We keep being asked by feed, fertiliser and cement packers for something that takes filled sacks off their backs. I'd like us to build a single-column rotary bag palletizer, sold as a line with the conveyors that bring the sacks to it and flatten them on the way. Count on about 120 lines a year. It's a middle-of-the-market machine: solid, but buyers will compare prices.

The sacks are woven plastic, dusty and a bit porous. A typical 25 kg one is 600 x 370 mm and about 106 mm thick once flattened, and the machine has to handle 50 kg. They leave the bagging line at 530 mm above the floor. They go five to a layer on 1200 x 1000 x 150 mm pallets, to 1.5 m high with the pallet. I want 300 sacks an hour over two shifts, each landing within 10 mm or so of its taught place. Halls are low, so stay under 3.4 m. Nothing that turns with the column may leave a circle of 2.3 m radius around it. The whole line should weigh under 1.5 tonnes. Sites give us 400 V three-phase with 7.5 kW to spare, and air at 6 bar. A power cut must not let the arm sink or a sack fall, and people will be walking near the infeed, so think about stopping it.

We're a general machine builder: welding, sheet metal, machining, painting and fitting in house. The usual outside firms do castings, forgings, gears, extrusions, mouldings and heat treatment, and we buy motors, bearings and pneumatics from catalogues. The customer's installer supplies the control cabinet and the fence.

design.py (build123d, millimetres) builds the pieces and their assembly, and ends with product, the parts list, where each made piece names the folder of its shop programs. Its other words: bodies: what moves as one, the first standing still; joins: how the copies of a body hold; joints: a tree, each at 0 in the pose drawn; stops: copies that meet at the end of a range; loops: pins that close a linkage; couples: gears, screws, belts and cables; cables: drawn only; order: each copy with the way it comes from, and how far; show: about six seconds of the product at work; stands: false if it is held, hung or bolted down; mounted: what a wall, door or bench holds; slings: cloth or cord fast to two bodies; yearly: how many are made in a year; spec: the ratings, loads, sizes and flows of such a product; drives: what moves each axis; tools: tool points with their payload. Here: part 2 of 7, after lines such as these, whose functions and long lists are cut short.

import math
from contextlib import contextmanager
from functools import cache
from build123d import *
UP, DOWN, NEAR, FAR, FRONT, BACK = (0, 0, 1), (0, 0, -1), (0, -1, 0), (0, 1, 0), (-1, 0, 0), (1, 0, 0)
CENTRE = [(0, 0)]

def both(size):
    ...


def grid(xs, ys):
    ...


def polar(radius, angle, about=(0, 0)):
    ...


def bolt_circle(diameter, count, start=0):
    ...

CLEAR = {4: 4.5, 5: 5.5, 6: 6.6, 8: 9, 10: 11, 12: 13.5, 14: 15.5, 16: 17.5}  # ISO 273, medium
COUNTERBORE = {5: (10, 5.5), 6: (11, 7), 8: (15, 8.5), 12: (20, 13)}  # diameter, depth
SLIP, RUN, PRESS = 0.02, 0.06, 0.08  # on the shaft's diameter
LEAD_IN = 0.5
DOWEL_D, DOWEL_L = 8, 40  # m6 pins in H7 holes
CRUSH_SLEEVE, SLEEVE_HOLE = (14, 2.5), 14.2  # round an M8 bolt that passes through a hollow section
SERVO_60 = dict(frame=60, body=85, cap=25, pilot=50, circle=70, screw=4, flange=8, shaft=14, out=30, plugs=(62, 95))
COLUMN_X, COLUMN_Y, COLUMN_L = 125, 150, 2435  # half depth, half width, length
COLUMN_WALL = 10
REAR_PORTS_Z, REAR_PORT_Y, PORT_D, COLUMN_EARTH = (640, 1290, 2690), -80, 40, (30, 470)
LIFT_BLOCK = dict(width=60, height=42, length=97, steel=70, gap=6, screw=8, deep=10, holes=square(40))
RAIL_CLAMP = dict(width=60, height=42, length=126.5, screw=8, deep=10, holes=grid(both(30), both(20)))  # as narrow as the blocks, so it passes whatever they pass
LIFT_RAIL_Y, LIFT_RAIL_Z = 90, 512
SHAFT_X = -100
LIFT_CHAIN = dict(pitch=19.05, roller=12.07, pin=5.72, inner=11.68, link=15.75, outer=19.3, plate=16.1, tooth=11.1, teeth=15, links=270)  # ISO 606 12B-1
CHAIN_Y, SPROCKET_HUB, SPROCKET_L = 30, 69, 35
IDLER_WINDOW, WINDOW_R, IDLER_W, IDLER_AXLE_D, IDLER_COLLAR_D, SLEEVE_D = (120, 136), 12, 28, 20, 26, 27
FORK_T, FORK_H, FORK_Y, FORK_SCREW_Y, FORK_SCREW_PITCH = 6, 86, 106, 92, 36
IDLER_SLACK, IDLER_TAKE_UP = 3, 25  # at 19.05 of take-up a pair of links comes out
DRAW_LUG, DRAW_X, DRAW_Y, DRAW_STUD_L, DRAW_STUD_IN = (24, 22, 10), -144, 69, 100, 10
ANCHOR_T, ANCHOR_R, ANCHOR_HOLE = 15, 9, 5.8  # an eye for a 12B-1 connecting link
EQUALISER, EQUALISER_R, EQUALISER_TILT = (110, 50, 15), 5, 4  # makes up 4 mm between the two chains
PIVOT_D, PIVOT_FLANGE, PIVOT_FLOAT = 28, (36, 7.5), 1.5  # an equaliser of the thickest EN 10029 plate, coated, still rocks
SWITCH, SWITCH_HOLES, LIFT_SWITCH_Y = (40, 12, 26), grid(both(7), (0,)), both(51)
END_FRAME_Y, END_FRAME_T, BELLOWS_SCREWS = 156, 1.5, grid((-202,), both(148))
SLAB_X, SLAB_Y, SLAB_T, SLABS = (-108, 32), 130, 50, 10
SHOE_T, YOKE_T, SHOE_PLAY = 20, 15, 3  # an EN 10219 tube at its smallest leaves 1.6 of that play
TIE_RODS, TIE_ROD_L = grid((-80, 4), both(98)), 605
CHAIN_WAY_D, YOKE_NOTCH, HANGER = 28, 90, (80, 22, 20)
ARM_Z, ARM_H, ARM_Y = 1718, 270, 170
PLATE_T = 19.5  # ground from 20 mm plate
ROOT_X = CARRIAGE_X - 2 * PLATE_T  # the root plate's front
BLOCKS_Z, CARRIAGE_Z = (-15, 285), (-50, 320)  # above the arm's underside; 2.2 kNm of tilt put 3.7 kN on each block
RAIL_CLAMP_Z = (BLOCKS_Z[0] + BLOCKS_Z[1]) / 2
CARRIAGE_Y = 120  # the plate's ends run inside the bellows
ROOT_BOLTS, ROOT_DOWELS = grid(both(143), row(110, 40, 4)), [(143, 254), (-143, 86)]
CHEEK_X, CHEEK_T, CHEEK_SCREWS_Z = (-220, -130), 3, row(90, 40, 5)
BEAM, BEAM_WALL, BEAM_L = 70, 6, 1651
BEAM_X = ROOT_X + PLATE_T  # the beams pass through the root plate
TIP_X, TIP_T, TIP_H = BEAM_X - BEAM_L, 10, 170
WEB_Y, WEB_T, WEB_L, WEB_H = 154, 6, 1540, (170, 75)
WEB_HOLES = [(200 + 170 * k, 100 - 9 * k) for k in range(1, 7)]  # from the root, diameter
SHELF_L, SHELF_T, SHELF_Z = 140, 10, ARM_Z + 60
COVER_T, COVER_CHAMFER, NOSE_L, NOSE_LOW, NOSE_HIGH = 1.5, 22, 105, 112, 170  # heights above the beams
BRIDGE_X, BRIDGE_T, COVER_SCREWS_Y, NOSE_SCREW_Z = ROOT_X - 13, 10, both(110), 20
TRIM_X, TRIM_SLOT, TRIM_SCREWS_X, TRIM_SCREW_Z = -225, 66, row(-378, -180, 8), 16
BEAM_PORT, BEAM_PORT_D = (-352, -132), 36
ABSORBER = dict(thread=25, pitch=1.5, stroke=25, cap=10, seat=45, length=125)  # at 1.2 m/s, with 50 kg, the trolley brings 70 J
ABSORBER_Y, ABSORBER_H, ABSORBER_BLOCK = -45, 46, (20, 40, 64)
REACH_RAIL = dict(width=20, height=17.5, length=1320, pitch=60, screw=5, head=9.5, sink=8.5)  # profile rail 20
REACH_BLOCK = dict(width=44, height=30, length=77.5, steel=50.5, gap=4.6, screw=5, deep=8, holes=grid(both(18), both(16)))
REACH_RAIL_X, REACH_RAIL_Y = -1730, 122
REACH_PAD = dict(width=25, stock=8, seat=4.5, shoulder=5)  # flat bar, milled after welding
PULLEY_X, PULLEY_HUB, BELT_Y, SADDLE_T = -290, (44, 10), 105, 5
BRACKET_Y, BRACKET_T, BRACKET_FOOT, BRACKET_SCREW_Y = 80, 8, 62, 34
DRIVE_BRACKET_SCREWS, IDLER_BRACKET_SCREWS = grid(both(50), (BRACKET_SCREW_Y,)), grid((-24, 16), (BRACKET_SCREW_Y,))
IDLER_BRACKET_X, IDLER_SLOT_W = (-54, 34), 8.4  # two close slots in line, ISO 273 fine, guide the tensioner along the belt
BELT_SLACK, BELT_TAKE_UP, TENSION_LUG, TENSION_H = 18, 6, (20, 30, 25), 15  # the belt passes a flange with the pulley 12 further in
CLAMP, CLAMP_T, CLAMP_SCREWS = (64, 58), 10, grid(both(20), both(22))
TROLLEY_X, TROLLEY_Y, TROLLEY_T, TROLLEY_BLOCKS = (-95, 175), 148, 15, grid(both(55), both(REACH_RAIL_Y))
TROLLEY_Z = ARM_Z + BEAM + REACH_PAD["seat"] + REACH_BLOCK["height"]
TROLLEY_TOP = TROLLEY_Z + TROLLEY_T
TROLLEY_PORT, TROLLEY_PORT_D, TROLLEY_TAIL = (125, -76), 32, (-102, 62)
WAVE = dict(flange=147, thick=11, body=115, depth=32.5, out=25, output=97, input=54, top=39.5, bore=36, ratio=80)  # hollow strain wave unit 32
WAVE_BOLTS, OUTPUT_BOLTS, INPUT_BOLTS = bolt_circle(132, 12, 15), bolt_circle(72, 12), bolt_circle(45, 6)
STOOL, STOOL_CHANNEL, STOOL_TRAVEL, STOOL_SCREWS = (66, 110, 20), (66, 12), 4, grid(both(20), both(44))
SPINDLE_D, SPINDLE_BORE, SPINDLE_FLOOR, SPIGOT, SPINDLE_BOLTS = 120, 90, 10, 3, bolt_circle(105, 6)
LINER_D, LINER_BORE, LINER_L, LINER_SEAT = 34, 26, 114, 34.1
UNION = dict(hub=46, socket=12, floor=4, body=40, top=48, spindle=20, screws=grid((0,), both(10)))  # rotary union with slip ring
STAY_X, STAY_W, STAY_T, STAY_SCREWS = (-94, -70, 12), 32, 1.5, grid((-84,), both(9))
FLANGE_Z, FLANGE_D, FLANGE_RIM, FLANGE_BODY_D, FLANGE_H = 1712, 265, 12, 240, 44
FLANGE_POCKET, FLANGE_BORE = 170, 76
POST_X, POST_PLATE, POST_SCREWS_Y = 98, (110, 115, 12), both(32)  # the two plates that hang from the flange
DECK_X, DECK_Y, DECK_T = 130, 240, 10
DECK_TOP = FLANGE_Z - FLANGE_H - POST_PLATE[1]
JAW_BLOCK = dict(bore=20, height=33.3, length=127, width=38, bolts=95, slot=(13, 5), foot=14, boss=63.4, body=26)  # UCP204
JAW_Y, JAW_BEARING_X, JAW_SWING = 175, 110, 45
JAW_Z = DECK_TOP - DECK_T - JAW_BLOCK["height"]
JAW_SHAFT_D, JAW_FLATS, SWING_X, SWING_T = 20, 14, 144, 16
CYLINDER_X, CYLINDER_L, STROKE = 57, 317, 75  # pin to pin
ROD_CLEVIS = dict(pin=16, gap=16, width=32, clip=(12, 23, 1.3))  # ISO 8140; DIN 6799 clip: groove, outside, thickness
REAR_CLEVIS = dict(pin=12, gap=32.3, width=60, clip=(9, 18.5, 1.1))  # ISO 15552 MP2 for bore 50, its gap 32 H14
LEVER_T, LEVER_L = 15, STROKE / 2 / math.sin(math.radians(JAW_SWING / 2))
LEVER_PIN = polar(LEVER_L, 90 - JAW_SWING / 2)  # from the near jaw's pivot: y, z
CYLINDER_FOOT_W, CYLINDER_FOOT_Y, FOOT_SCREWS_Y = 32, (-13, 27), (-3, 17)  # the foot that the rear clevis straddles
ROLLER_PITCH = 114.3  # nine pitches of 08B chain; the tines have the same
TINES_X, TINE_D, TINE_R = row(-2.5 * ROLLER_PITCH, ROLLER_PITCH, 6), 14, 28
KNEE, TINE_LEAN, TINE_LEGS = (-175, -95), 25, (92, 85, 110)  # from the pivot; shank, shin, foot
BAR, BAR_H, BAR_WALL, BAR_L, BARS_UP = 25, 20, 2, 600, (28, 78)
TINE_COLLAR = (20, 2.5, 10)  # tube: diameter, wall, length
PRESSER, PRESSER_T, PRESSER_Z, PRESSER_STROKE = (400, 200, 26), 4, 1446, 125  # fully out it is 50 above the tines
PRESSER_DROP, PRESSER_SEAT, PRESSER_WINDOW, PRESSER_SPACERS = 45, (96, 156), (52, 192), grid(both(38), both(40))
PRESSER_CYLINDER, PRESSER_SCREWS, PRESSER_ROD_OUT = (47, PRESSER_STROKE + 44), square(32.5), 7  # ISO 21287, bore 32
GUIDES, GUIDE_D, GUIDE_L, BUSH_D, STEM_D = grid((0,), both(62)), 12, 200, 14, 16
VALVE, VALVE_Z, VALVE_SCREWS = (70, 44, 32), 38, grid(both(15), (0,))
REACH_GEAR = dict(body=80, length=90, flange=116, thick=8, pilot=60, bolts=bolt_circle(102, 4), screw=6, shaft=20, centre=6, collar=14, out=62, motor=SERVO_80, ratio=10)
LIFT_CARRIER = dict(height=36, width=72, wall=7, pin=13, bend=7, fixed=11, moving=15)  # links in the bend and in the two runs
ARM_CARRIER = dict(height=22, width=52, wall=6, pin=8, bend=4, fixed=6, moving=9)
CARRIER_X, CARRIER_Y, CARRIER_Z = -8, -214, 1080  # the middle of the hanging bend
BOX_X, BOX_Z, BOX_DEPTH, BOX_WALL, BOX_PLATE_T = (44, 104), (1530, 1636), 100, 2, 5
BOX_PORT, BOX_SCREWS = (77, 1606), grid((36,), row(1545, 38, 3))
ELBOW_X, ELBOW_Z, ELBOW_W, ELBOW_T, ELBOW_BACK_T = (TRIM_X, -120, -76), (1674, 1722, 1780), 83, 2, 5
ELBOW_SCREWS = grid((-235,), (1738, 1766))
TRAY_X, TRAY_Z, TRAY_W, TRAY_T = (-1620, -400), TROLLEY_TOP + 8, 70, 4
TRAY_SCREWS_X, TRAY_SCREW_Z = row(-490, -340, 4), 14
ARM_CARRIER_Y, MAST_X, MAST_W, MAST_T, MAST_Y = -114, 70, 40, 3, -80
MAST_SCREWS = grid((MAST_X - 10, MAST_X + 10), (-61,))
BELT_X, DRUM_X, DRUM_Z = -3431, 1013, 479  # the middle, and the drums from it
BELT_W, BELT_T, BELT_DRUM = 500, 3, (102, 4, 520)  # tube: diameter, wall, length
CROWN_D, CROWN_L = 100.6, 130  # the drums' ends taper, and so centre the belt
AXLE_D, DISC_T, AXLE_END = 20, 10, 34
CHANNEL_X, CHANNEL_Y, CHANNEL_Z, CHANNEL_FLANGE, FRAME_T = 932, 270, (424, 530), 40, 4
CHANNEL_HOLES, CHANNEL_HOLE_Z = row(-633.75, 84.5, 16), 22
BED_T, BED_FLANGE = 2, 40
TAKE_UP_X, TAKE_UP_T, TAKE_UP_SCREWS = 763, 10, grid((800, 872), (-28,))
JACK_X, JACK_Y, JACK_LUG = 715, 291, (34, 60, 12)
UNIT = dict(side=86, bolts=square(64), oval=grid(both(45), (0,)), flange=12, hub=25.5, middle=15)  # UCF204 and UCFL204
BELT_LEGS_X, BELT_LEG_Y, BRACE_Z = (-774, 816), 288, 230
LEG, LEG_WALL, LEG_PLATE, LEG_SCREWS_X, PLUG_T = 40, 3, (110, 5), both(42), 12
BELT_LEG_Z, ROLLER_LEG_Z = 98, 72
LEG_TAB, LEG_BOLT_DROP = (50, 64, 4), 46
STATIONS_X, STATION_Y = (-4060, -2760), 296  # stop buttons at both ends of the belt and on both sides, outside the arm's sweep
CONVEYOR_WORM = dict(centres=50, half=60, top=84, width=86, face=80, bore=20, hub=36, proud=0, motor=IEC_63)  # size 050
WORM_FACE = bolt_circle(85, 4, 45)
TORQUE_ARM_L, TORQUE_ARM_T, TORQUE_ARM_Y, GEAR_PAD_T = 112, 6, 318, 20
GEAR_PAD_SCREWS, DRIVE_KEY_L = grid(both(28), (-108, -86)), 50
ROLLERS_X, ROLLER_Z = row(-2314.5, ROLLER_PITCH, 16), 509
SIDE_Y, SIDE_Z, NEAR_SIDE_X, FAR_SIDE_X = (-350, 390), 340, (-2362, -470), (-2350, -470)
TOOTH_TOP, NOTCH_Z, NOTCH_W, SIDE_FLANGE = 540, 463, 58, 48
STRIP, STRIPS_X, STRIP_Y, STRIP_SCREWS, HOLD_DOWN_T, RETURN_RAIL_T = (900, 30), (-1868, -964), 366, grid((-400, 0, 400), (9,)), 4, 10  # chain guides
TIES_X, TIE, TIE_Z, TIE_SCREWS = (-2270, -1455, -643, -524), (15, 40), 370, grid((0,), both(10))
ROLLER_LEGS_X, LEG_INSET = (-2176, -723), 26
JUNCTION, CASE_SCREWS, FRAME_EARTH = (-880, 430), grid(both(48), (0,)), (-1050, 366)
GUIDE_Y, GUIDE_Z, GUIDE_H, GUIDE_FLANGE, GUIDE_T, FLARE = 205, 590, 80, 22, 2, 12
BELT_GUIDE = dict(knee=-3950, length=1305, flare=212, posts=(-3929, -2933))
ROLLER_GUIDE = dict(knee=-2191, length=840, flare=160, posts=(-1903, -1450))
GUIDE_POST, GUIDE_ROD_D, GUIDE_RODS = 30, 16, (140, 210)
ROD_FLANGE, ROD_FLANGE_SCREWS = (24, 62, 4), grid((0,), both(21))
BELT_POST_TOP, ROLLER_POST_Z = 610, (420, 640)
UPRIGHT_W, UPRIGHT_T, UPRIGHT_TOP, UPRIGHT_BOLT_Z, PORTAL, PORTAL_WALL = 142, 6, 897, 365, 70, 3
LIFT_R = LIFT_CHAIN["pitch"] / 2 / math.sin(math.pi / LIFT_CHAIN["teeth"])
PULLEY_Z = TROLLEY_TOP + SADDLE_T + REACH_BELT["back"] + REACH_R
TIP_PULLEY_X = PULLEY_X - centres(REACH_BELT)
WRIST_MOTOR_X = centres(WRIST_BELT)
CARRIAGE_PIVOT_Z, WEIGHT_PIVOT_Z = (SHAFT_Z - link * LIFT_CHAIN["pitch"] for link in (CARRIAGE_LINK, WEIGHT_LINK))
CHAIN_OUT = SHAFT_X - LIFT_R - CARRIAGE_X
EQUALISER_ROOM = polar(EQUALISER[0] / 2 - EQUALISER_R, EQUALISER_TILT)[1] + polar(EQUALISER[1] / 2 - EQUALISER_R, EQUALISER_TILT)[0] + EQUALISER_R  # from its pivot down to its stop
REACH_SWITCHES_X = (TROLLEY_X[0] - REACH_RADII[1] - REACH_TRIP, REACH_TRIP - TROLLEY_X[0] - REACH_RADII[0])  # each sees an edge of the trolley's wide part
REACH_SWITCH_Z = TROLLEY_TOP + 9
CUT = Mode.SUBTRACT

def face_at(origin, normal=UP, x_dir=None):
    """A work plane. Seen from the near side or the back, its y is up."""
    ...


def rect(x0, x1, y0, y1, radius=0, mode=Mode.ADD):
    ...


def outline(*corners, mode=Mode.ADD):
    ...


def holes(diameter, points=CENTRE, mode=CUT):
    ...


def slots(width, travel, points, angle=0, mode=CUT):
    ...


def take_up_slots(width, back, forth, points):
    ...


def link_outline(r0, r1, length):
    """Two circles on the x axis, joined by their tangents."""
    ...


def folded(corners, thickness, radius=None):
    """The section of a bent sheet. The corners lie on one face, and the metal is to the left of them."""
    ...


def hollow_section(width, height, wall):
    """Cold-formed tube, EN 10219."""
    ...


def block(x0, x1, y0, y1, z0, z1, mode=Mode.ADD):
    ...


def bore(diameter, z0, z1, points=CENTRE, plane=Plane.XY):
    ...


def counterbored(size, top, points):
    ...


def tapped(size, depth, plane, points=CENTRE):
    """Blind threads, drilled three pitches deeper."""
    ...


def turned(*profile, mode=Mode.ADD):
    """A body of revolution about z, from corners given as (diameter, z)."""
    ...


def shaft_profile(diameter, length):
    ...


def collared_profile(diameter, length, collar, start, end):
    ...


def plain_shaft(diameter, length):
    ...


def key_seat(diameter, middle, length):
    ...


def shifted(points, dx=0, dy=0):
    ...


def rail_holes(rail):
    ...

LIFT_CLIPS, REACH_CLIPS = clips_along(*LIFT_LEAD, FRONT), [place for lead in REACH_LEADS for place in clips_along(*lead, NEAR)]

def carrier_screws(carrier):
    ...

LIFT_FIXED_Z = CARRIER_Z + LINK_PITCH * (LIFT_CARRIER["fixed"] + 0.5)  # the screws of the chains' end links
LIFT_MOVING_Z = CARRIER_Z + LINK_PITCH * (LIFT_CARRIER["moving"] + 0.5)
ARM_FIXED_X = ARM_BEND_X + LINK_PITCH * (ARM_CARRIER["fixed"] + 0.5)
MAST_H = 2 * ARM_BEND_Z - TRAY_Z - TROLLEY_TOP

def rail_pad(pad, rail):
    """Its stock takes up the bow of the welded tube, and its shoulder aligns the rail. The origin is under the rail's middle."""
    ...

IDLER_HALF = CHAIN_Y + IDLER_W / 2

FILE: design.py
IDLER_AXLE = collared_profile(IDLER_AXLE_D - SLIP, 2 * IDLER_HALF, IDLER_COLLAR_D, IDLER_W, 2 * IDLER_HALF - IDLER_W)


@cache
def make_idler_axle():
    with BuildPart() as axle:
        turned((0, 0), *IDLER_AXLE, (0, 2 * IDLER_HALF))
        tapped(10, 20, face_at((0, 0, 0), DOWN))
        tapped(10, 20, face_at((0, 0, 2 * IDLER_HALF)))
    return axle.part


@cache
def make_idler_fork():
    face = -COLUMN_X - FORK_T - SHAFT_X
    with BuildPart() as fork:
        with BuildSketch():
            folded([(face, FORK_Y), (face, IDLER_HALF), (IDLER_AXLE_D, IDLER_HALF)], FORK_T, 8)
        extrude(amount=FORK_H / 2, both=True)
        bore(CLEAR[10], *both(FORK_Y), plane=Plane.XZ)
        with BuildSketch(face_at((face, FORK_SCREW_Y, 0), BACK)):
            SlotCenterToCenter(FORK_SCREW_PITCH + IDLER_SLACK + IDLER_TAKE_UP, CLEAR[8], rotation=90)
        extrude(amount=FORK_T, mode=CUT)
    return fork.part


@cache
def make_draw_lug():
    """A nut on it draws the fork down, and so tensions the chain. The origin is on the fork's face."""
    reach, width, thickness = DRAW_LUG
    with BuildPart() as lug:
        with BuildSketch():
            rect(-reach, 0, *both(width / 2))
            fillet(vertices().group_by(Axis.X)[0], 6)
            holes(CLEAR[8], [(DRAW_X + COLUMN_X + FORK_T, 0)])
        extrude(amount=thickness)
    return lug.part


# ======== Counterweight

CHAIN_WAYS = grid((SHAFT_X + LIFT_R,), both(CHAIN_Y))


def weight_outline():
    rect(*SLAB_X, *both(SLAB_Y), 12)
    holes(CLEAR[12], TIE_RODS)


@cache
def make_weight_slab():
    with BuildPart() as slab:
        with BuildSketch():
            weight_outline()
            holes(CHAIN_WAY_D, CHAIN_WAYS)
        extrude(amount=SLAB_T)
    return slab.part


@cache
def make_weight_yoke():
    """Its notch clears the chains and, at the end of the travel, the idlers."""
    with BuildPart() as yoke:
        with BuildSketch():
            weight_outline()
            rect(SLAB_X[0] - 10, SHAFT_X + LIFT_R + 12, *both(YOKE_NOTCH / 2), 4, CUT)
        extrude(amount=YOKE_T)
    return yoke.part


@cache
def make_weight_hanger():
    """The origin is the equaliser's pivot."""
    width, above, thickness = HANGER
    with BuildPart() as hanger:
        with BuildSketch():
            rect(*both(width / 2), -EQUALISER_ROOM, above)
            fillet(vertices().group_by(Axis.Y)[-1], 12)
            holes(16)
        extrude(amount=thickness)
    return hanger.part


@cache
def make_weight_shoe():
    """Its lobes bear near the column's corners, clear of the seam, the hollow middle of the walls, the rail screws and the cables."""
    x, y = COLUMN_X - COLUMN_WALL - SHOE_PLAY, COLUMN_Y - COLUMN_WALL - SHOE_PLAY
    with BuildPart() as shoe:
        with BuildSketch():
            rect(*SLAB_X, *both(SLAB_Y), 4)
            rect(-100, -40, -y, y, 4)
            for side in (-1, 1):
                for inner, outer in ((64, LIFT_RAIL_Y - 6), (LIFT_RAIL_Y + 6, 126)):
                    rect(-x, 0, side * inner, side * outer, 2)
            rect(0, x, -40, 126, 4)
            rect(SLAB_X[1] + 10, x + 20, -15, 64, 12, CUT)
            holes(CLEAR[12], TIE_RODS)
            holes(CHAIN_WAY_D, CHAIN_WAYS)
        extrude(amount=SHOE_T)
    return shoe.part


@cache
def make_equaliser():
    """Rocks until both chains pull alike. If one breaks, it tilts onto its stop and the other carries the load."""
    with BuildPart() as beam:
        with BuildSketch():
            RectangleRounded(*EQUALISER[:2], EQUALISER_R)
            holes(PIVOT_D)
        extrude(amount=EQUALISER[2])
    return beam.part


PIVOT_L = EQUALISER[2] + PIVOT_FLOAT
PIVOT_BUSH = [*shaft_profile(PIVOT_D - RUN, PIVOT_L)[:2], (PIVOT_D - RUN, PIVOT_L), *shifted(shaft_profile(*PIVOT_FLANGE), 0, PIVOT_L)]


@cache
def make_equaliser_bush():
    """Its screw clamps it, and the equaliser turns on it, greased."""
    with BuildPart() as bush:
        turned((CLEAR[16], 0), *PIVOT_BUSH, (CLEAR[16], PIVOT_L + PIVOT_FLANGE[1]))
    return bush.part


@cache
def make_equaliser_stop():
    with BuildPart() as bar:
        with BuildSketch():
            Rectangle(EQUALISER[2], EQUALISER[2])
        extrude(amount=EQUALISER[0] / 2, both=True)
    return bar.part


@cache
def make_chain_anchor():
    """Stands for one inner link: two lengths of stock chain end in its eyes, each with a connecting link. The origin is between the eyes."""
    half = LIFT_CHAIN["pitch"] / 2
    with BuildPart() as anchor:
        with BuildSketch():
            rect(*both(half + ANCHOR_R), EQUALISER[2] - CHAIN_OUT, ANCHOR_R)
            fillet(vertices().group_by(Axis.Y)[-1], 8)
            holes(ANCHOR_HOLE, grid(both(half), (0,)))
        extrude(amount=ANCHOR_T)
    return anchor.part


# ======== Carriage and arm

CARRIAGE_SCREWS = [(y + dy, z + dz) for y, z in grid(both(LIFT_RAIL_Y), BLOCKS_Z) for dz, dy in LIFT_BLOCK["holes"]]
CARRIAGE_SCREWS += [(y + dy, RAIL_CLAMP_Z + dz) for y in both(LIFT_RAIL_Y) for dz, dy in RAIL_CLAMP["holes"]]


@cache
def make_carriage_plate():
    with BuildPart() as plate:
        with BuildSketch():
            rect(*both(ARM_Y - 2), 0, ARM_H, 3)
            rect(*both(CARRIAGE_Y), *CARRIAGE_Z, 3)
            rect(124, ARM_Y + 10, -10, BEAM, 6, CUT)  # the cables' way into the near beam
            holes(12, ROOT_BOLTS)
            holes(16, [(0, CARRIAGE_PIVOT_Z - ARM_Z)])
            holes(DOWEL_D, [(-y, z) for y, z in ROOT_DOWELS])
        extrude(amount=PLATE_T)
        counterbored(8, PLATE_T, CARRIAGE_SCREWS)
    return plate.part


@cache
def make_root_plate():
    with BuildPart() as plate:
        with BuildSketch():
            rect(*both(ARM_Y), BEAM, ARM_H)
            rect(*both(ARM_Y - BEAM), 0, BEAM)
            holes(CLEAR[12], ROOT_BOLTS)
            holes(DOWEL_D, ROOT_DOWELS)
        extrude(amount=PLATE_T)
        for side in (-1, 1):
            tapped(6, 12, face_at((side * ARM_Y, 0, PLATE_T / 2), (side, 0, 0)), grid(CHEEK_SCREWS_Z, (0,)))
        tapped(5, 8, face_at((0, ARM_H, -ROOT_X), FAR, UP), BELLOWS_SCREWS)
    return plate.part


BEAM_Y = ARM_Y - BEAM / 2


def arm_beam(side):
    """The origin is the middle of the root end. The near beam also leads the cables into the arm."""
    top, outer = face_at((-BEAM_X, -side * BEAM_Y, BEAM / 2)), face_at((-BEAM_X, side * BEAM / 2, -BEAM / 2), NEAR)
    wall = both(BEAM_WALL + 1)
    with BuildPart() as beam:
        with BuildSketch(Plane.YZ):
            hollow_section(BEAM, BEAM, BEAM_WALL)
        extrude(amount=-BEAM_L)
        bore(5, *wall, shifted(grid(rail_holes(REACH_RAIL), (side * REACH_RAIL_Y,)), REACH_RAIL_X), top)
        bore(6, *wall, grid(TRIM_SCREWS_X, (TRIM_SCREW_Z,)), outer)
        bore(5, *wall, [BELLOWS_SCREWS[side > 0]], top.offset(-BEAM))
        if side < 0:
            bore(5, *wall, shifted(ELBOW_SCREWS, 0, -ARM_Z), outer)
            bore(BEAM_PORT_D, *wall, [BEAM_PORT], top)
    return beam.part


@cache
def make_near_beam():
    return arm_beam(-1)


@cache
def make_far_beam():
    return arm_beam(1)


@cache
def make_reach_rail_pad():
    return rail_pad(REACH_PAD, REACH_RAIL)


@cache
def make_arm_web():
    """One shape for both sides: it is tapped for the chain tray, the limit switches and the clips of their leads."""
    def height(x):
        return WEB_H[0] + (WEB_H[1] - WEB_H[0]) * (x - 60) / (WEB_L - 60)

    with BuildPart() as web:
        with BuildSketch():
            outline((0, 0), (0, WEB_H[0]), (-60, WEB_H[0]), (-WEB_L, WEB_H[1]), (-WEB_L, 0))
            for x, diameter in WEB_HOLES:
                holes(diameter, [(-x, height(x) / 2)])
            with Locations((-ROOT_X, -ARM_Z - BEAM)):
                holes(5, grid(TRAY_SCREWS_X, (TRAY_Z + TRAY_SCREW_Z,)))
                holes(4, [(x + dx, REACH_SWITCH_Z) for x in REACH_SWITCHES_X for dx, _ in SWITCH_HOLES])
                holes(4, [(clip.position.X, clip.position.Z) for clip in REACH_CLIPS])
        extrude(amount=WEB_T)
    return web.part


@cache
def make_tip_plate():
    with BuildPart() as plate:
        with BuildSketch():
            rect(*both(ARM_Y), 0, BEAM, 3)
            rect(*both(ARM_Y - 30), 0, TIP_H, 8)
            holes(5, grid(COVER_SCREWS_Y, (BEAM + NOSE_SCREW_Z,)))
        extrude(amount=TIP_T)
    return plate.part


TIP_SHELF_X = TIP_X + SHELF_L / 2


def shelf(size, screws):
    with BuildPart() as plate:
        with BuildSketch():
            Rectangle(SHELF_L, 2 * (ARM_Y - BEAM))
            holes(size, screws)
        extrude(amount=SHELF_T)
    return plate.part


@cache
def make_root_shelf():
    return shelf(10, DRIVE_BRACKET_SCREWS)


@cache
def make_tip_shelf():
    return shelf(8, shifted(IDLER_BRACKET_SCREWS, TIP_PULLEY_X - TIP_SHELF_X))


def tapped_lug(sizes, thread_d, level):
    length, width, height = sizes
    with BuildPart() as lug:
        with BuildSketch():
            Rectangle(length, width)
        extrude(amount=height)
        bore(thread_d, *both(length), [(0, level)], Plane.YZ)
    return lug.part


@cache
def make_absorber_block():
    return tapped_lug(ABSORBER_BLOCK, ABSORBER["thread"], ABSORBER_H)


@cache
def make_tension_lug():
    return tapped_lug(TENSION_LUG, 8, TENSION_H)


COVER_H, COVER_L = ARM_H - BEAM, ROOT_X - TIP_X + TIP_T + COVER_T - 0.5


@cache
def make_cover_bridge():
    y, top = WEB_Y + WEB_T, COVER_H - COVER_T - WEB_H[0]
    with BuildPart() as bridge:
        with BuildSketch():
            rect(-y, y, 0, top)
            chamfer(vertices().group_by(Axis.Y)[-1], 16)
        extrude(amount=BRIDGE_T)
        tapped(5, 10, face_at((0, top, BRIDGE_T / 2), FAR), grid(COVER_SCREWS_Y, (0,)))
    return bridge.part


NOSE_X = TIP_X - TIP_T - COVER_T


@cache
def make_arm_cover():
    """The origin is under the nose, on top of the beams."""
    y, shoulder = ARM_Y, COVER_H - COVER_CHAMFER
    with BuildPart() as cover:
        with BuildSketch(Plane.YZ):
            folded([(y, 0), (y, shoulder), (y - COVER_CHAMFER, COVER_H), (COVER_CHAMFER - y, COVER_H), (-y, shoulder), (-y, 0)], COVER_T, 3)
        extrude(amount=COVER_L)
        with BuildSketch(Plane.XZ):  # the sloped nose
            outline((0, NOSE_LOW), (NOSE_L, NOSE_HIGH), (NOSE_L, COVER_H), (0, COVER_H))
        extrude(amount=y, both=True, mode=CUT)
        bore(CLEAR[5], shoulder, COVER_H, grid((BRIDGE_X - NOSE_X,), COVER_SCREWS_Y))
    return cover.part


@cache
def make_cover_nose():
    y, top = ARM_Y - COVER_T, COVER_H - COVER_T
    with BuildPart() as nose:
        with BuildSketch(Plane.XZ):
            folded([(NOSE_L, top), (NOSE_L, NOSE_HIGH), (0, NOSE_LOW), (0, 0)], COVER_T, 3)
        extrude(amount=y, both=True)
        chamfer(edges().filter_by(Axis.X).group_by(Axis.Z)[-1], COVER_CHAMFER - 0.5)
        bore(CLEAR[5], 0, COVER_T, grid(COVER_SCREWS_Y, (NOSE_SCREW_Z,)), Plane.YZ)
    return nose.part


def under_cover(side):
    """Wraps a beam, and closes the arm's underside as far as the wrist's slot. The origin is under its root end."""
    y = ARM_Y + COVER_T
    with BuildPart() as cover:
        with BuildSketch(Plane.YZ):
            folded([(TRIM_SLOT, -COVER_T), (y, -COVER_T), (y, BEAM)], COVER_T)
        extrude(amount=NOSE_X - TRIM_X)
        bore(CLEAR[6], -y, -ARM_Y, shifted(grid(TRIM_SCREWS_X, (TRIM_SCREW_Z,)), -TRIM_X), Plane.XZ)
        if side < 0:
            bore(CLEAR[5], -y, -ARM_Y, shifted(ELBOW_SCREWS, -TRIM_X, -ARM_Z), Plane.XZ)
            mirror(about=Plane.XZ, mode=Mode.REPLACE)
    return cover.part


@cache
def make_near_under_cover():
    return under_cover(-1)


@cache
def make_far_under_cover():
    return under_cover(1)


CHEEK_SCREWS = grid((0,), CHEEK_SCREWS_Z)


@cache
def make_carriage_cheek():
    middle = ROOT_X + PLATE_T / 2
    with BuildPart() as cheek:
        with BuildSketch():
            rect(CHEEK_X[0] - middle, CHEEK_X[1] - middle, BEAM + 1, ARM_H, 3)
            holes(CLEAR[6], CHEEK_SCREWS)
        extrude(amount=CHEEK_T)
    return cheek.part


# ======== Cable ways

ELBOW_CORNER = (ELBOW_X[2], ELBOW_Z[2])  # the origin of the elbow's pieces
ELBOW_OUTLINE = shifted([(ELBOW_X[0], ELBOW_Z[1]), (ELBOW_X[1], ELBOW_Z[1]), (ELBOW_X[1], ELBOW_Z[0]), (ELBOW_X[2], ELBOW_Z[0]), ELBOW_CORNER, (ELBOW_X[0], ELBOW_Z[2])], -ELBOW_X[2], -ELBOW_Z[2])


@cache
def make_elbow_face():
    with BuildPart() as plate:
        with BuildSketch():
            outline(*ELBOW_OUTLINE)
            fillet(vertices().group_by(Axis.Y)[-1], 2 * ELBOW_T)
        extrude(amount=ELBOW_T)
    return plate.part


@cache
def make_elbow_back():
    with BuildPart() as plate:
        with BuildSketch():
            outline(*ELBOW_OUTLINE)
            fillet(vertices().group_by(Axis.Y)[-1].sort_by(Axis.X)[-1], 2 * ELBOW_T)
            with Locations((-ELBOW_X[2], -ELBOW_Z[2])):
                rect(ELBOW_X[0] - 19, ELBOW_X[0] + 10, *ELBOW_Z[1:], 3)
                holes(CLEAR[5], ELBOW_SCREWS)
                rect(BEAM_X + 2, ELBOW_X[2] - 8, ELBOW_Z[1] + 5, ELBOW_Z[2] - 5, 6, CUT)
        extrude(amount=ELBOW_BACK_T)
    return plate.part


@cache
def make_elbow_crown():
    with BuildPart() as strip:
        with BuildSketch():
            folded([*ELBOW_OUTLINE[3:], ELBOW_OUTLINE[0]], ELBOW_T)
        extrude(amount=ELBOW_W - ELBOW_BACK_T - ELBOW_T)
    return strip.part


ELBOW_Y = -ARM_Y - COVER_T


@cache
def make_elbow_throat():
    first, corner, last = ELBOW_OUTLINE[:3]
    with BuildPart() as strip:
        with BuildSketch():
            folded([(first[0] + ELBOW_T, first[1]), corner, last], ELBOW_T)
        extrude(amount=ELBOW_W - ELBOW_BACK_T - ELBOW_T)
        bore(CLEAR[4], *both(ELBOW_T), grid((0,), carrier_screws(LIFT_CARRIER)), face_at((corner[0], LIFT_MOVING_Z - ELBOW_Z[2], ELBOW_Y - ELBOW_BACK_T - CARRIER_Y), BACK))
    return strip.part


BOX_W, BOX_MIDDLE = BOX_X[1] - BOX_X[0], ((BOX_X[0] + BOX_X[1]) / 2, -COLUMN_Y - BOX_PLATE_T - BOX_DEPTH / 2)


@cache
def make_chain_box():
    with BuildPart() as box:
        with BuildSketch():
            hollow_section(BOX_W, BOX_DEPTH, BOX_WALL)
        extrude(amount=BOX_Z[1] - BOX_Z[0])
        bore(PORT_D, -BOX_DEPTH, 0, shifted([BOX_PORT], -BOX_MIDDLE[0], -BOX_Z[0]), Plane.XZ)
        bore(CLEAR[4], 0, BOX_W, shifted(grid(carrier_screws(LIFT_CARRIER), (LIFT_FIXED_Z,)), CARRIER_Y - BOX_MIDDLE[1], -BOX_Z[0]), Plane.YZ)
    return box.part


@cache
def make_chain_box_lid():
    with BuildPart() as lid:
        with BuildSketch():
            RectangleRounded(BOX_W, BOX_DEPTH, 2 * BOX_WALL)
        extrude(amount=BOX_WALL)
    return lid.part


@cache
def make_chain_box_plate():
    with BuildPart() as plate:
        with BuildSketch():
            with Locations((-BOX_PORT[0], -BOX_PORT[1])):
                rect(BOX_X[0] - 16, BOX_X[1], BOX_Z[0], BOX_Z[1] + BOX_WALL, 3)
                holes(CLEAR[5], BOX_SCREWS)
            holes(PORT_D)
        extrude(amount=BOX_PLATE_T)
    return plate.part


@cache
def make_chain_tray():
    """The origin is its inner corner, at the root end."""
    with BuildPart() as tray:
        with BuildSketch(Plane.YZ):
            folded([(0, TRAY_SCREW_Z + 10), (0, -TRAY_T), (TRAY_W, -TRAY_T)], TRAY_T)
        extrude(amount=TRAY_X[0] - TRAY_X[1])
        bore(CLEAR[5], -TRAY_T, 0, shifted(grid(TRAY_SCREWS_X, (TRAY_SCREW_Z,)), -TRAY_X[1]), Plane.XZ)
        bore(4, -TRAY_T, 0, shifted(grid((ARM_FIXED_X,), carrier_screws(ARM_CARRIER)), -TRAY_X[1], ARM_CARRIER_Y + WEB_Y))
    return tray.part


@cache
def make_chain_mast():
    outer = ARM_CARRIER_Y - ARM_CARRIER["width"] / 2 - 4
    with BuildPart() as mast:
        with BuildSketch(Plane.YZ):
            folded([(outer, MAST_H), (MAST_Y - MAST_T, MAST_H), (MAST_Y - MAST_T, 0), (MAST_Y + 28, 0)], MAST_T)
        extrude(amount=MAST_W / 2, both=True)
        bore(CLEAR[5], 0, MAST_T, shifted(MAST_SCREWS, -MAST_X))
        bore(CLEAR[4], MAST_H, MAST_H + MAST_T, shifted(grid((0,), carrier_screws(ARM_CARRIER)), 0, ARM_CARRIER_Y))
    return mast.part


# ======== Reach drive, trolley and wrist

PULLEY_H = PULLEY_Z - SHELF_Z


def bracket_section(foot, top):
    folded([(BRACKET_Y - foot, 0), (BRACKET_Y, 0), (BRACKET_Y, top)], BRACKET_T, 10)


@cache
def make_reach_bracket():
    half, axis = REACH_GEAR["flange"] / 2 + 6, face_at((0, BRACKET_Y, PULLEY_H), NEAR)
    with BuildPart() as bracket:
        with BuildSketch(Plane.YZ):
            bracket_section(BRACKET_FOOT, PULLEY_H + half)
        extrude(amount=half, both=True)
        chamfer(edges().filter_by(Axis.Y).group_by(Axis.Z)[-1], 30)
        bore(REACH_GEAR["pilot"], 0, BRACKET_T, plane=axis)
        bore(REACH_GEAR["screw"], 0, BRACKET_T, REACH_GEAR["bolts"], axis)
        bore(CLEAR[10], 0, BRACKET_T, DRIVE_BRACKET_SCREWS)
    return bracket.part


@cache
def make_tensioner_bracket():
    with BuildPart() as bracket:
        with BuildSketch(Plane.YZ.offset(IDLER_BRACKET_X[0])):
            bracket_section(BRACKET_FOOT, PULLEY_H + 20)
        extrude(amount=IDLER_BRACKET_X[1] - IDLER_BRACKET_X[0])
        chamfer(edges().filter_by(Axis.Y).group_by(Axis.Z)[-1], 18)
        bore(CLEAR[12], 0, BRACKET_T, plane=face_at((0, BRACKET_Y, PULLEY_H), NEAR))
        with BuildSketch():
            take_up_slots(IDLER_SLOT_W, BELT_SLACK, BELT_TAKE_UP, IDLER_BRACKET_SCREWS)
        extrude(amount=BRACKET_T, mode=CUT)
    return bracket.part


@cache
def make_belt_saddle():
    with BuildPart() as saddle:
        with BuildSketch():
            RectangleRounded(*CLAMP, 3)
            holes(CLEAR[6], CLAMP_SCREWS)
        extrude(amount=SADDLE_T)
    return saddle.part


TROLLEY_SCREWS = [(x + dx, y + dy) for x, y in TROLLEY_BLOCKS for dx, dy in REACH_BLOCK["holes"]]


@cache
def make_trolley_plate():
    with BuildPart() as plate:
        with BuildSketch():
            rect(*both(TROLLEY_X[0]), *both(TROLLEY_Y))
            rect(*TROLLEY_X, *TROLLEY_TAIL)  # passes between the reach bracket and the rising cables
            fillet(vertices(), 8)
            holes(WAVE["body"])
            holes(5, WAVE_BOLTS + MAST_SCREWS + STAY_SCREWS)
            holes(6, shifted(CLAMP_SCREWS, 0, BELT_Y) + shifted(STOOL_SCREWS, WRIST_MOTOR_X))
            holes(TROLLEY_PORT_D, [TROLLEY_PORT])
            rect(WRIST_MOTOR_X - 35, WRIST_MOTOR_X + 35, *both(STOOL_CHANNEL[0] / 2), 3, CUT)  # the motor hangs through
            rect(WRIST_MOTOR_X - 9, WRIST_MOTOR_X + 9, -48, 0, 3, CUT)  # and its plugs pass here
        extrude(amount=TROLLEY_T)
        counterbored(5, TROLLEY_T, TROLLEY_SCREWS)
    return plate.part

@cache
def make_motor_stool():
    length, width, height = STOOL
    with BuildPart() as stool:
        with BuildSketch():
            Rectangle(length, width)
            holes(SERVO_60["pilot"])
            holes(SERVO_60["screw"], bolt_circle(SERVO_60["circle"], 4, 45))
            slots(CLEAR[6], STOOL_TRAVEL, STOOL_SCREWS)  # to tension the belt
        extrude(amount=height)
        block(*both(length), *both(STOOL_CHANNEL[0] / 2), 0, STOOL_CHANNEL[1], CUT)
    return stool.part


SPINDLE_L = TROLLEY_Z - WAVE["out"] - FLANGE_Z
SPINDLE_OUTSIDE = shaft_profile(SPINDLE_D, SPINDLE_L + SPIGOT)
SPINDLE_CUP = [(SPINDLE_BORE + 2 * LEAD_IN, 0), (SPINDLE_BORE, LEAD_IN), (SPINDLE_BORE, SPINDLE_L - SPINDLE_FLOOR), (LINER_SEAT, SPINDLE_L - SPINDLE_FLOOR)]
SPINDLE_PILOT = [(WAVE["output"] + 2 * LEAD_IN, SPINDLE_L + SPIGOT), (WAVE["output"], SPINDLE_L + SPIGOT - LEAD_IN), (WAVE["output"], SPINDLE_L), (LINER_SEAT + 2 * LEAD_IN, SPINDLE_L), (LINER_SEAT, SPINDLE_L - LEAD_IN)]


@cache
def make_wrist_spindle():
    with BuildPart() as spindle:
        turned(*SPINDLE_OUTSIDE, *SPINDLE_PILOT, *SPINDLE_CUP[::-1])
        bore(CLEAR[5], SPINDLE_L - SPINDLE_FLOOR, SPINDLE_L, OUTPUT_BOLTS)
        tapped(6, 16, face_at((0, 0, 0), DOWN), SPINDLE_BOLTS)
    return spindle.part


LINER = shaft_profile(LINER_D, LINER_L)


@cache
def make_cable_liner():
    """Turns the rotary union, and keeps the hose and the leads off the reducer's spinning input shaft."""
    with BuildPart() as liner:
        turned((LINER_BORE, 0), *LINER, (LINER_BORE, LINER_L))
    return liner.part


UNION_Z = FLANGE_Z + SPINDLE_L - SPINDLE_FLOOR + LINER_L
STAY_H = UNION_Z + UNION["top"] - TROLLEY_TOP


@cache
def make_union_stay():
    """Keeps the rotary union's body from turning, and is thin enough to follow its run-out."""
    toe, knee, tip = STAY_X
    with BuildPart() as stay:
        with BuildSketch(Plane.XZ):
            folded([(toe, 0), (knee, 0), (knee, STAY_H), (tip, STAY_H)], STAY_T)
        extrude(amount=STAY_W / 2, both=True)
        bore(CLEAR[5], 0, STAY_T, STAY_SCREWS)
        bore(CLEAR[4], STAY_H, STAY_H + STAY_T, UNION["screws"])
    return stay.part


FLANGE_BELOW = [*shaft_profile(FLANGE_BODY_D, 0)[:2], (FLANGE_BODY_D, FLANGE_H - FLANGE_RIM), (FLANGE_D - 2 * LEAD_IN, FLANGE_H - FLANGE_RIM), (FLANGE_D, FLANGE_H - FLANGE_RIM + LEAD_IN)]
FLANGE_ABOVE = [*shaft_profile(SPINDLE_BORE - RUN, FLANGE_H + SPIGOT)[:1:-1], (SPINDLE_BORE - RUN, FLANGE_H), (FLANGE_D - 2 * LEAD_IN, FLANGE_H), (FLANGE_D, FLANGE_H - LEAD_IN)]
FLANGE_INSIDE = [(FLANGE_POCKET + 2 * LEAD_IN, 0), (FLANGE_POCKET, LEAD_IN), (FLANGE_POCKET, FLANGE_H - FLANGE_RIM), (FLANGE_BORE, FLANGE_H - FLANGE_RIM),
                 (FLANGE_BORE, FLANGE_H + SPIGOT - LEAD_IN), (FLANGE_BORE + 2 * LEAD_IN, FLANGE_H + SPIGOT)]
POST_SCREWS = grid(both(POST_X), POST_SCREWS_Y)


@cache
def make_gripper_flange():
    with BuildPart() as flange:
        turned(*FLANGE_BELOW, *FLANGE_ABOVE[::-1], *FLANGE_INSIDE[::-1])
        bore(CLEAR[6], 0, FLANGE_H, SPINDLE_BOLTS)
        counterbored(6, FLANGE_H, POST_SCREWS)
    return flange.part


# ======== Gripper

@cache
def make_gripper_post():
    width, height, thickness = POST_PLATE
    with BuildPart() as post:
        with BuildSketch():
            rect(*both(width / 2), 0, height)
            holes(4, shifted(VALVE_SCREWS, 0, VALVE_Z))
            rect(-22, 22, height - 42, height - 12, 6, CUT)  # for hoses and leads
        extrude(amount=thickness)
        for y, way in ((0, NEAR), (height, FAR)):
            tapped(6, 18, face_at((0, y, thickness / 2), way), grid(POST_SCREWS_Y, (0,)))
    return post.part


CYLINDER_Y = -JAW_Y + LEVER_PIN[0] + CYLINDER_L  # the rear pin of the near jaw's cylinder
CYLINDER_Z = JAW_Z + LEVER_PIN[1]


@cache
def make_gripper_deck():
    with BuildPart() as deck:
        with BuildSketch():
            RectangleRounded(2 * DECK_X, 2 * DECK_Y, 8)
            with PolarLocations(0, 2):  # one set for each jaw
                rect(-CYLINDER_X - 14, -CYLINDER_X + 14, -DECK_Y - 10, 50 - JAW_Y, 6, CUT)
                holes(CLEAR[10], shifted(grid(both(JAW_BEARING_X), both(JAW_BLOCK["bolts"] / 2)), 0, -JAW_Y))
                holes(CLEAR[8], shifted(grid((-CYLINDER_X,), FOOT_SCREWS_Y), 0, CYLINDER_Y))
            holes(CLEAR[6], POST_SCREWS + PRESSER_SPACERS)
            RectangleRounded(*PRESSER_WINDOW, 8, mode=CUT)
        extrude(amount=DECK_T)
    return deck.part


@cache
def make_presser_seat():
    with BuildPart() as seat:
        with BuildSketch():
            RectangleRounded(*PRESSER_SEAT, 20)
            holes(CLEAR[6], PRESSER_SCREWS)
            holes(6, PRESSER_SPACERS)
            holes(STEM_D + 4)
            holes(BUSH_D, GUIDES)
        extrude(amount=DECK_T)
    return seat.part


PRESSER_SPACER = (12, 2.5, PRESSER_DROP - DECK_T)


@cache
def make_presser_spacer():
    return tube(*PRESSER_SPACER)


@cache
def make_cylinder_foot():
    """The origin is the middle of the pin."""
    height = CYLINDER_Z - DECK_TOP
    with BuildPart() as foot:
        with BuildSketch(Plane.XY.offset(-height)):
            rect(*both(CYLINDER_FOOT_W / 2), *CYLINDER_FOOT_Y)
        extrude(amount=height - CYLINDER_FOOT_Y[0])
        bore(REAR_CLEVIS["pin"], *both(CYLINDER_FOOT_W), plane=Plane.YZ)
        tapped(8, 18, face_at((0, 0, -height), DOWN, FRONT), grid((0,), FOOT_SCREWS_Y))
    return foot.part


JAW_SHAFT_L = 2 * (SWING_X + SWING_T - 0.5)


@cache
def make_jaw_shaft():
    with BuildPart() as shaft:
        plain_shaft(JAW_SHAFT_D - SLIP, JAW_SHAFT_L)
        for z, way in ((0, DOWN), (JAW_SHAFT_L, UP)):
            for side in (-1, 1):  # flats that carry the swing arm's torque
                block(side * JAW_FLATS / 2, side * JAW_SHAFT_D, *both(JAW_SHAFT_D), z, z - way[2] * (JAW_SHAFT_L / 2 - SWING_X), CUT)
            tapped(6, 16, face_at((0, 0, z), way))
    return shaft.part


@cache
def make_jaw_lever():
    with BuildPart() as lever:
        with BuildSketch():
            link_outline(22, 18, LEVER_L)
            holes(JAW_SHAFT_D)
            holes(ROD_CLEVIS["pin"], [(LEVER_L, 0)])
        extrude(amount=LEVER_T)
    return lever.part


def on_shank(up, inward=0):
    """A point of the near jaw, from its pivot: so far up the tine's shank from the knee, and so far in from it."""
    return polar(inward, -TINE_LEAN, polar(up, 90 - TINE_LEAN, KNEE))


@cache
def make_swing_arm():
    low, high = BARS_UP[0] - 12, BARS_UP[1] + 12
    with BuildPart() as arm:
        with BuildSketch():
            outline(on_shank(low, BAR / 2), on_shank(low, BAR / 2 + 26), (-88, 0), (-62, 5), (0, -26), (24, -16), (24, 20), (-66, 38), (-104, 32), on_shank(high, BAR / 2))
            fillet(vertices().filter_by(lambda v: v.X > -110), 16)
            with BuildSketch(mode=CUT):
                Circle(JAW_SHAFT_D / 2 + 0.1)
                Rectangle(JAW_FLATS + 0.15, 2 * JAW_SHAFT_D, mode=Mode.INTERSECT)
        extrude(amount=SWING_T)
        for up in BARS_UP:
            tapped(6, 17, face_at((*on_shank(up, BAR / 2), SWING_T / 2), (*polar(-1, -TINE_LEAN), 0), UP))
        bore(6, 0, 2 * JAW_SHAFT_D, [(0, SWING_T / 2)], Plane.YZ)  # a set screw takes up the play on the flats
    return arm.part


BAR_SCREWS = grid(both(SWING_X + SWING_T / 2), (0,))


@cache
def make_tine_bar():
    with BuildPart() as bar:
        with BuildSketch(Plane.YZ):
            hollow_section(BAR, BAR_H, BAR_WALL)
        extrude(amount=BAR_L / 2, both=True)
        bore(TINE_D + 0.2, *both(BAR), grid(TINES_X, (0,)))
        bore(CLEAR[6], -BAR, 0, BAR_SCREWS, Plane.XZ)
        bore(COUNTERBORE[6][0], 0, BAR, BAR_SCREWS, Plane.XZ)  # the heads pass the outer wall, and clamp the inner one
    return bar.part


TINE_PATH = [polar(TINE_LEGS[0], 90 - TINE_LEAN), (0, 0), (0, -TINE_LEGS[1]), polar(TINE_LEGS[2], -JAW_SWING, (0, -TINE_LEGS[1]))]
TINE_TIP = 2


@cache
def make_tine():
    """The origin is the knee. The foot lies level when the jaw is shut."""
    with BuildPart() as tine:
        with BuildLine() as path:
            FilletPolyline(*TINE_PATH, radius=TINE_R)
        with BuildSketch(Plane(path.line @ 0, z_dir=path.line % 0)):
            Circle(TINE_D / 2)
        sweep()
        chamfer(faces().filter_by(GeomType.PLANE).edges(), TINE_TIP)
    return tine.part


@cache
def make_tine_collar():
    return tube(*TINE_COLLAR)


@cache
def make_presser_plate():
    length, width, lip = PRESSER
    with BuildPart() as plate:
        with BuildSketch(Plane.YZ):
            folded([(-width / 2, lip), (-width / 2, 0), (width / 2, 0), (width / 2, lip)], PRESSER_T)
        extrude(amount=length / 2, both=True)
        with BuildSketch():
            holes(CLEAR[6], GUIDES + CENTRE, Mode.ADD)
            for side in (-1, 1):
                rect(side * 40, side * (length / 2 - 30), *both(width / 2 - 35), 15)
        extrude(amount=PRESSER_T, mode=CUT)
    return plate.part


STEM_L = DECK_TOP - PRESSER_DROP - PRESSER_ROD_OUT - PRESSER_Z - PRESSER_T


@cache
def make_presser_stem():
    with BuildPart() as stem:
        plain_shaft(STEM_D, STEM_L)
        tapped(6, 14, face_at((0, 0, 0), DOWN))
        tapped(8, 14, face_at((0, 0, STEM_L)))
        bore(5, *both(STEM_D), [(0, STEM_L / 2)], Plane.XZ)  # for a tommy bar
    return stem.part


@cache
def make_presser_guide():
    with BuildPart() as rod:
        plain_shaft(GUIDE_D - RUN, GUIDE_L)
        tapped(6, 14, face_at((0, 0, 0), DOWN))
    return rod.part


# ======== Belt conveyor

CHANNEL_H = CHANNEL_Z[1] - CHANNEL_Z[0]


@cache
def make_belt_channel():
    """The far one; turned end for end it is the near one. The origin is under the middle of the web's outer face."""
    web, lip = -FRAME_T, CHANNEL_FLANGE - FRAME_T
    with BuildPart() as channel:
        with BuildSketch(Plane.YZ):
            folded([(lip, CHANNEL_H), (web, CHANNEL_H), (web, 0), (lip, 0)], FRAME_T)
        extrude(amount=CHANNEL_X, both=True)
        bore(CLEAR[8], 0, FRAME_T, grid(CHANNEL_HOLES, (CHANNEL_HOLE_Z,)), Plane.XZ)
        bore(CLEAR[8], 0, FRAME_T, [(end * x, DRUM_Z - CHANNEL_Z[0] + z) for x, z in TAKE_UP_SCREWS for end in (-1, 1)], Plane.XZ)
        bore(CLEAR[8], 0, FRAME_T, [(end * x + dx, BELT_LEG_Y - CHANNEL_Y) for x in BELT_LEGS_X for dx in LEG_SCREWS_X for end in (-1, 1)])
        bore(4, CHANNEL_H - FRAME_T, CHANNEL_H, [(end * (x - BELT_X) + dx, STATION_Y - CHANNEL_Y) for x in STATIONS_X for dx, _ in CASE_SCREWS for end in (-1, 1)])
    return channel.part


@cache
def make_slider_bed():
    y = CHANNEL_Y - FRAME_T
    with BuildPart() as bed:
        with BuildSketch(Plane.YZ):
            folded([(y, -BED_FLANGE), (y, 0), (-y, 0), (-y, -BED_FLANGE)], BED_T)
        extrude(amount=CHANNEL_X, both=True)
    return bed.part


@cache
def make_take_up_plate():
    """The origin is the drum's axis; x points away from the conveyor."""
    half = UNIT["side"] / 2
    with BuildPart() as plate:
        with BuildSketch():
            rect(TAKE_UP_X - DRUM_X, half, 0.5 - half, half - 0.5, 3)
            holes(AXLE_D + 16)
            holes(10, UNIT["bolts"])
            holes(8, [(-TORQUE_ARM_L, 0)])
            slots(CLEAR[8], 30, shifted(TAKE_UP_SCREWS, -DRUM_X))
        extrude(amount=TAKE_UP_T)
    return plate.part


@cache
def make_jack_lug():
    reach, height, thickness = JACK_LUG
    with BuildPart() as lug:
        with BuildSketch():
            rect(0, reach, *both(height / 2))
            fillet(vertices().group_by(Axis.X)[-1], 4)
            holes(12, [(JACK_Y - CHANNEL_Y, 0)])
        extrude(amount=thickness)
    return lug.part


@cache
def make_thrust_lug():
    reach, height, thickness = JACK_LUG
    with BuildPart() as lug:
        with BuildSketch():
            rect(0, reach - TAKE_UP_T, *both(height / 2 - 12))
            fillet(vertices().group_by(Axis.X)[-1], 4)
        extrude(amount=thickness)
    return lug.part


def tube(diameter, wall, length):
    with BuildPart() as shell:
        with BuildSketch():
            Circle(diameter / 2)
            holes(diameter - 2 * wall)
        extrude(amount=length)
    return shell.part


def end_disc(drum):
    with BuildPart() as disc:
        with BuildSketch():
            Circle(drum[0] / 2 - drum[1] - 0.1)
            holes(AXLE_D + 0.2)
        extrude(amount=DISC_T)
    return disc.part


def axle(length, *keys):
    with BuildPart() as shaft:
        plain_shaft(AXLE_D - SLIP, length)
        for middle, key_length in keys:
            key_seat(AXLE_D, middle, key_length)
    return shaft.part


CROWN = [*shaft_profile(CROWN_D, BELT_DRUM[2])[:2], (BELT_DRUM[0], CROWN_L), (BELT_DRUM[0], BELT_DRUM[2] - CROWN_L), *shaft_profile(CROWN_D, BELT_DRUM[2])[2:]]
DRUM_BORE = BELT_DRUM[0] - 2 * BELT_DRUM[1]


@cache
def make_drum_shell():
    with BuildPart() as shell:
        turned((DRUM_BORE, 0), *CROWN, (DRUM_BORE, BELT_DRUM[2]))
    return shell.part


@cache
def make_drum_disc():
    return end_disc(BELT_DRUM)


DRUM_AXLE_Y = CHANNEL_Y + TAKE_UP_T + AXLE_END
BELT_WORM_Y = TORQUE_ARM_Y + TORQUE_ARM_T + CONVEYOR_WORM["width"] / 2
HEAD_AXLE_L, HEAD_AXLE_KEY = DRUM_AXLE_Y + BELT_WORM_Y + CONVEYOR_WORM["width"] / 2, (DRUM_AXLE_Y + BELT_WORM_Y, DRIVE_KEY_L)


@cache
def make_tail_axle():
    return axle(2 * DRUM_AXLE_Y)


@cache
def make_head_axle():
    return axle(HEAD_AXLE_L, HEAD_AXLE_KEY)


@cache
def make_torque_arm():
    with BuildPart() as arm:
        with BuildSketch():
            link_outline(56, 16, TORQUE_ARM_L)
            holes(AXLE_D + 24)
            holes(CLEAR[8], WORM_FACE + [(TORQUE_ARM_L, 0)])
        extrude(amount=TORQUE_ARM_T)
    return arm.part


TORQUE_SPACER = (16, 3.5, TORQUE_ARM_Y - CHANNEL_Y - TAKE_UP_T)


@cache
def make_torque_spacer():
    return tube(*TORQUE_SPACER)


def square_tube(side, wall, length, bolts=()):
    with BuildPart() as member:
        with BuildSketch():
            hollow_section(side, side, wall)
        extrude(amount=length)
        if bolts:
            bore(CLEAR[8], -side, 0, bolts, Plane.XZ)
            bore(SLEEVE_HOLE, 0, side, bolts, Plane.XZ)
    return member.part


@cache
def make_belt_leg():
    return square_tube(LEG, LEG_WALL, CHANNEL_Z[0] - LEG_PLATE[1] - BELT_LEG_Z - PLUG_T, [(0, CHANNEL_Z[0] - LEG_BOLT_DROP - BELT_LEG_Z - PLUG_T)])


@cache
def make_leg_sleeve():
    return tube(*CRUSH_SLEEVE, LEG - LEG_WALL)


@cache
def make_roller_leg():
    return square_tube(LEG, LEG_WALL, SIDE_Z - LEG_PLATE[1] - ROLLER_LEG_Z - PLUG_T)


@cache
def make_leg_brace():
    return square_tube(LEG, LEG_WALL, 2 * BELT_LEG_Y - LEG)


@cache
def make_leg_plate():
    with BuildPart() as plate:
        with BuildSketch():
            RectangleRounded(LEG_PLATE[0], LEG, 3)
            holes(CLEAR[8], grid(LEG_SCREWS_X, (0,)))
        extrude(amount=LEG_PLATE[1])
    return plate.part


@cache
def make_leg_tab():
    """Hangs from the leg plate's edge, and braces the leg. The origin is the middle of its top."""
    width, height, thickness = LEG_TAB
    with BuildPart() as tab:
        with BuildSketch():
            outline((-width / 2, 0), (-LEG / 2, -height), (LEG / 2, -height), (width / 2, 0))
            fillet(vertices().group_by(Axis.Y)[0], 16)
            holes(CLEAR[8], [(0, -LEG_BOLT_DROP)])
        extrude(amount=thickness)
    return tab.part


@cache
def make_leg_plug():
    with BuildPart() as plug:
        with BuildSketch():
            RectangleRounded(LEG, LEG, 2 * LEG_WALL)
            holes(16)
        extrude(amount=PLUG_T)
    return plug.part


# ======== Side guides

def side_guide(guide):
    """The far one; turned over it is the near one. The origin is the knee, where the mouth flares."""
    relief, half = 6, GUIDE_H / 2
    mouth = Plane.XY.rotated((0, 0, -FLARE)).location
    with BuildPart() as rail:
        with BuildSketch():
            folded([polar(-2 * relief, -FLARE), (0, 0), (2 * relief, 0)], GUIDE_T)
        extrude(amount=half - relief, both=True)
        for place, start, length in ((Location(), relief, guide["length"] - relief), (mouth, -guide["flare"], guide["flare"] - relief)):
            with BuildSketch(Plane(place * Plane.YZ.offset(start).location)):
                folded([(GUIDE_FLANGE, half), (0, half), (0, -half), (GUIDE_FLANGE, -half)], GUIDE_T)
            extrude(amount=length)
        for x in guide["posts"]:
            bore(CLEAR[6], *both(GUIDE_T), shifted(ROD_FLANGE_SCREWS, x - guide["knee"]), Plane.XZ)
    return rail.part


@cache
def make_belt_guide():
    return side_guide(BELT_GUIDE)


@cache
def make_roller_guide():
    return side_guide(ROLLER_GUIDE)


def guide_post(foot, top):
    """The origin is on the axis of the rod, which a screw from the side clamps."""
    with BuildPart() as post:
        with BuildSketch(Plane.XY.offset(foot - GUIDE_Z)):
            Rectangle(GUIDE_POST, GUIDE_POST)
        extrude(amount=top - foot)
        bore(GUIDE_ROD_D + 0.2, *both(GUIDE_POST), plane=Plane.XZ)
        bore(6, 0, GUIDE_POST, plane=Plane.YZ)
    return post.part


@cache
def make_belt_guide_post():
    return guide_post(CHANNEL_Z[1], BELT_POST_TOP)


@cache
def make_roller_guide_post():
    return guide_post(*ROLLER_POST_Z)


def guide_rod(length):
    with BuildPart() as rod:
        with BuildSketch():
            Circle(GUIDE_ROD_D / 2)
        extrude(amount=length)
    return rod.part


@cache
def make_short_guide_rod():
    return guide_rod(GUIDE_RODS[0])


@cache
def make_long_guide_rod():
    return guide_rod(GUIDE_RODS[1])


@cache
def make_rod_flange():
    with BuildPart() as flange:
        with BuildSketch():
            RectangleRounded(*ROD_FLANGE[:2], 8)
            holes(CLEAR[6], ROD_FLANGE_SCREWS)
        extrude(amount=ROD_FLANGE[2])
    return flange.part


# ======== Pick-up conveyor

SIDE_SPAN = SIDE_Y[1] - SIDE_Y[0] - 2 * FRAME_T
SIDE_FACE = face_at((-ROLLERS_X[0], 0, -SIDE_Z), NEAR)  # a side plate's origin is on its outer face, under the first roller
TIE_HOLES = [(x, TIE_Z + z) for x in TIES_X for _, z in TIE_SCREWS]
UPRIGHT_BOLTS = grid(ROLLERS_X[2:4], (UPRIGHT_BOLT_Z,))
STRIP_HOLES = [hole for x in STRIPS_X for hole in shifted(STRIP_SCREWS, x, STRIP_Y)]


def side_holes(side):
    bore(CLEAR[8], *both(FRAME_T), grid(ROLLERS_X, (ROLLER_Z,)), SIDE_FACE)
    bore(CLEAR[6], *both(FRAME_T), TIE_HOLES, SIDE_FACE)
    bore(CLEAR[8], *both(FRAME_T), UPRIGHT_BOLTS, SIDE_FACE)
    bore(CLEAR[8], 0, FRAME_T, [(x + dx - ROLLERS_X[0], -side * LEG_INSET) for x in ROLLER_LEGS_X for dx in LEG_SCREWS_X])


@cache
def make_notched_side():
    """The tines dip through the notches between the rollers."""
    with BuildPart() as plate:
        with BuildSketch(Plane.YZ.offset(NEAR_SIDE_X[0] - ROLLERS_X[0])):
            folded([(0, NOTCH_Z - SIDE_Z - 20), (0, 0), (SIDE_FLANGE, 0)], FRAME_T)
        extrude(amount=NEAR_SIDE_X[1] - NEAR_SIDE_X[0])
        with BuildSketch(SIDE_FACE):
            rect(*NEAR_SIDE_X, NOTCH_Z - 20, TOOTH_TOP)
            with Locations(*grid(ROLLERS_X, (0,))):
                rect((ROLLER_PITCH - NOTCH_W) / 2, (ROLLER_PITCH + NOTCH_W) / 2, NOTCH_Z, TOOTH_TOP, mode=CUT)
            fillet(vertices().filter_by(lambda v: v.Y > NOTCH_Z - 1), 8)
        extrude(amount=-FRAME_T)
        side_holes(-1)
    return plate.part
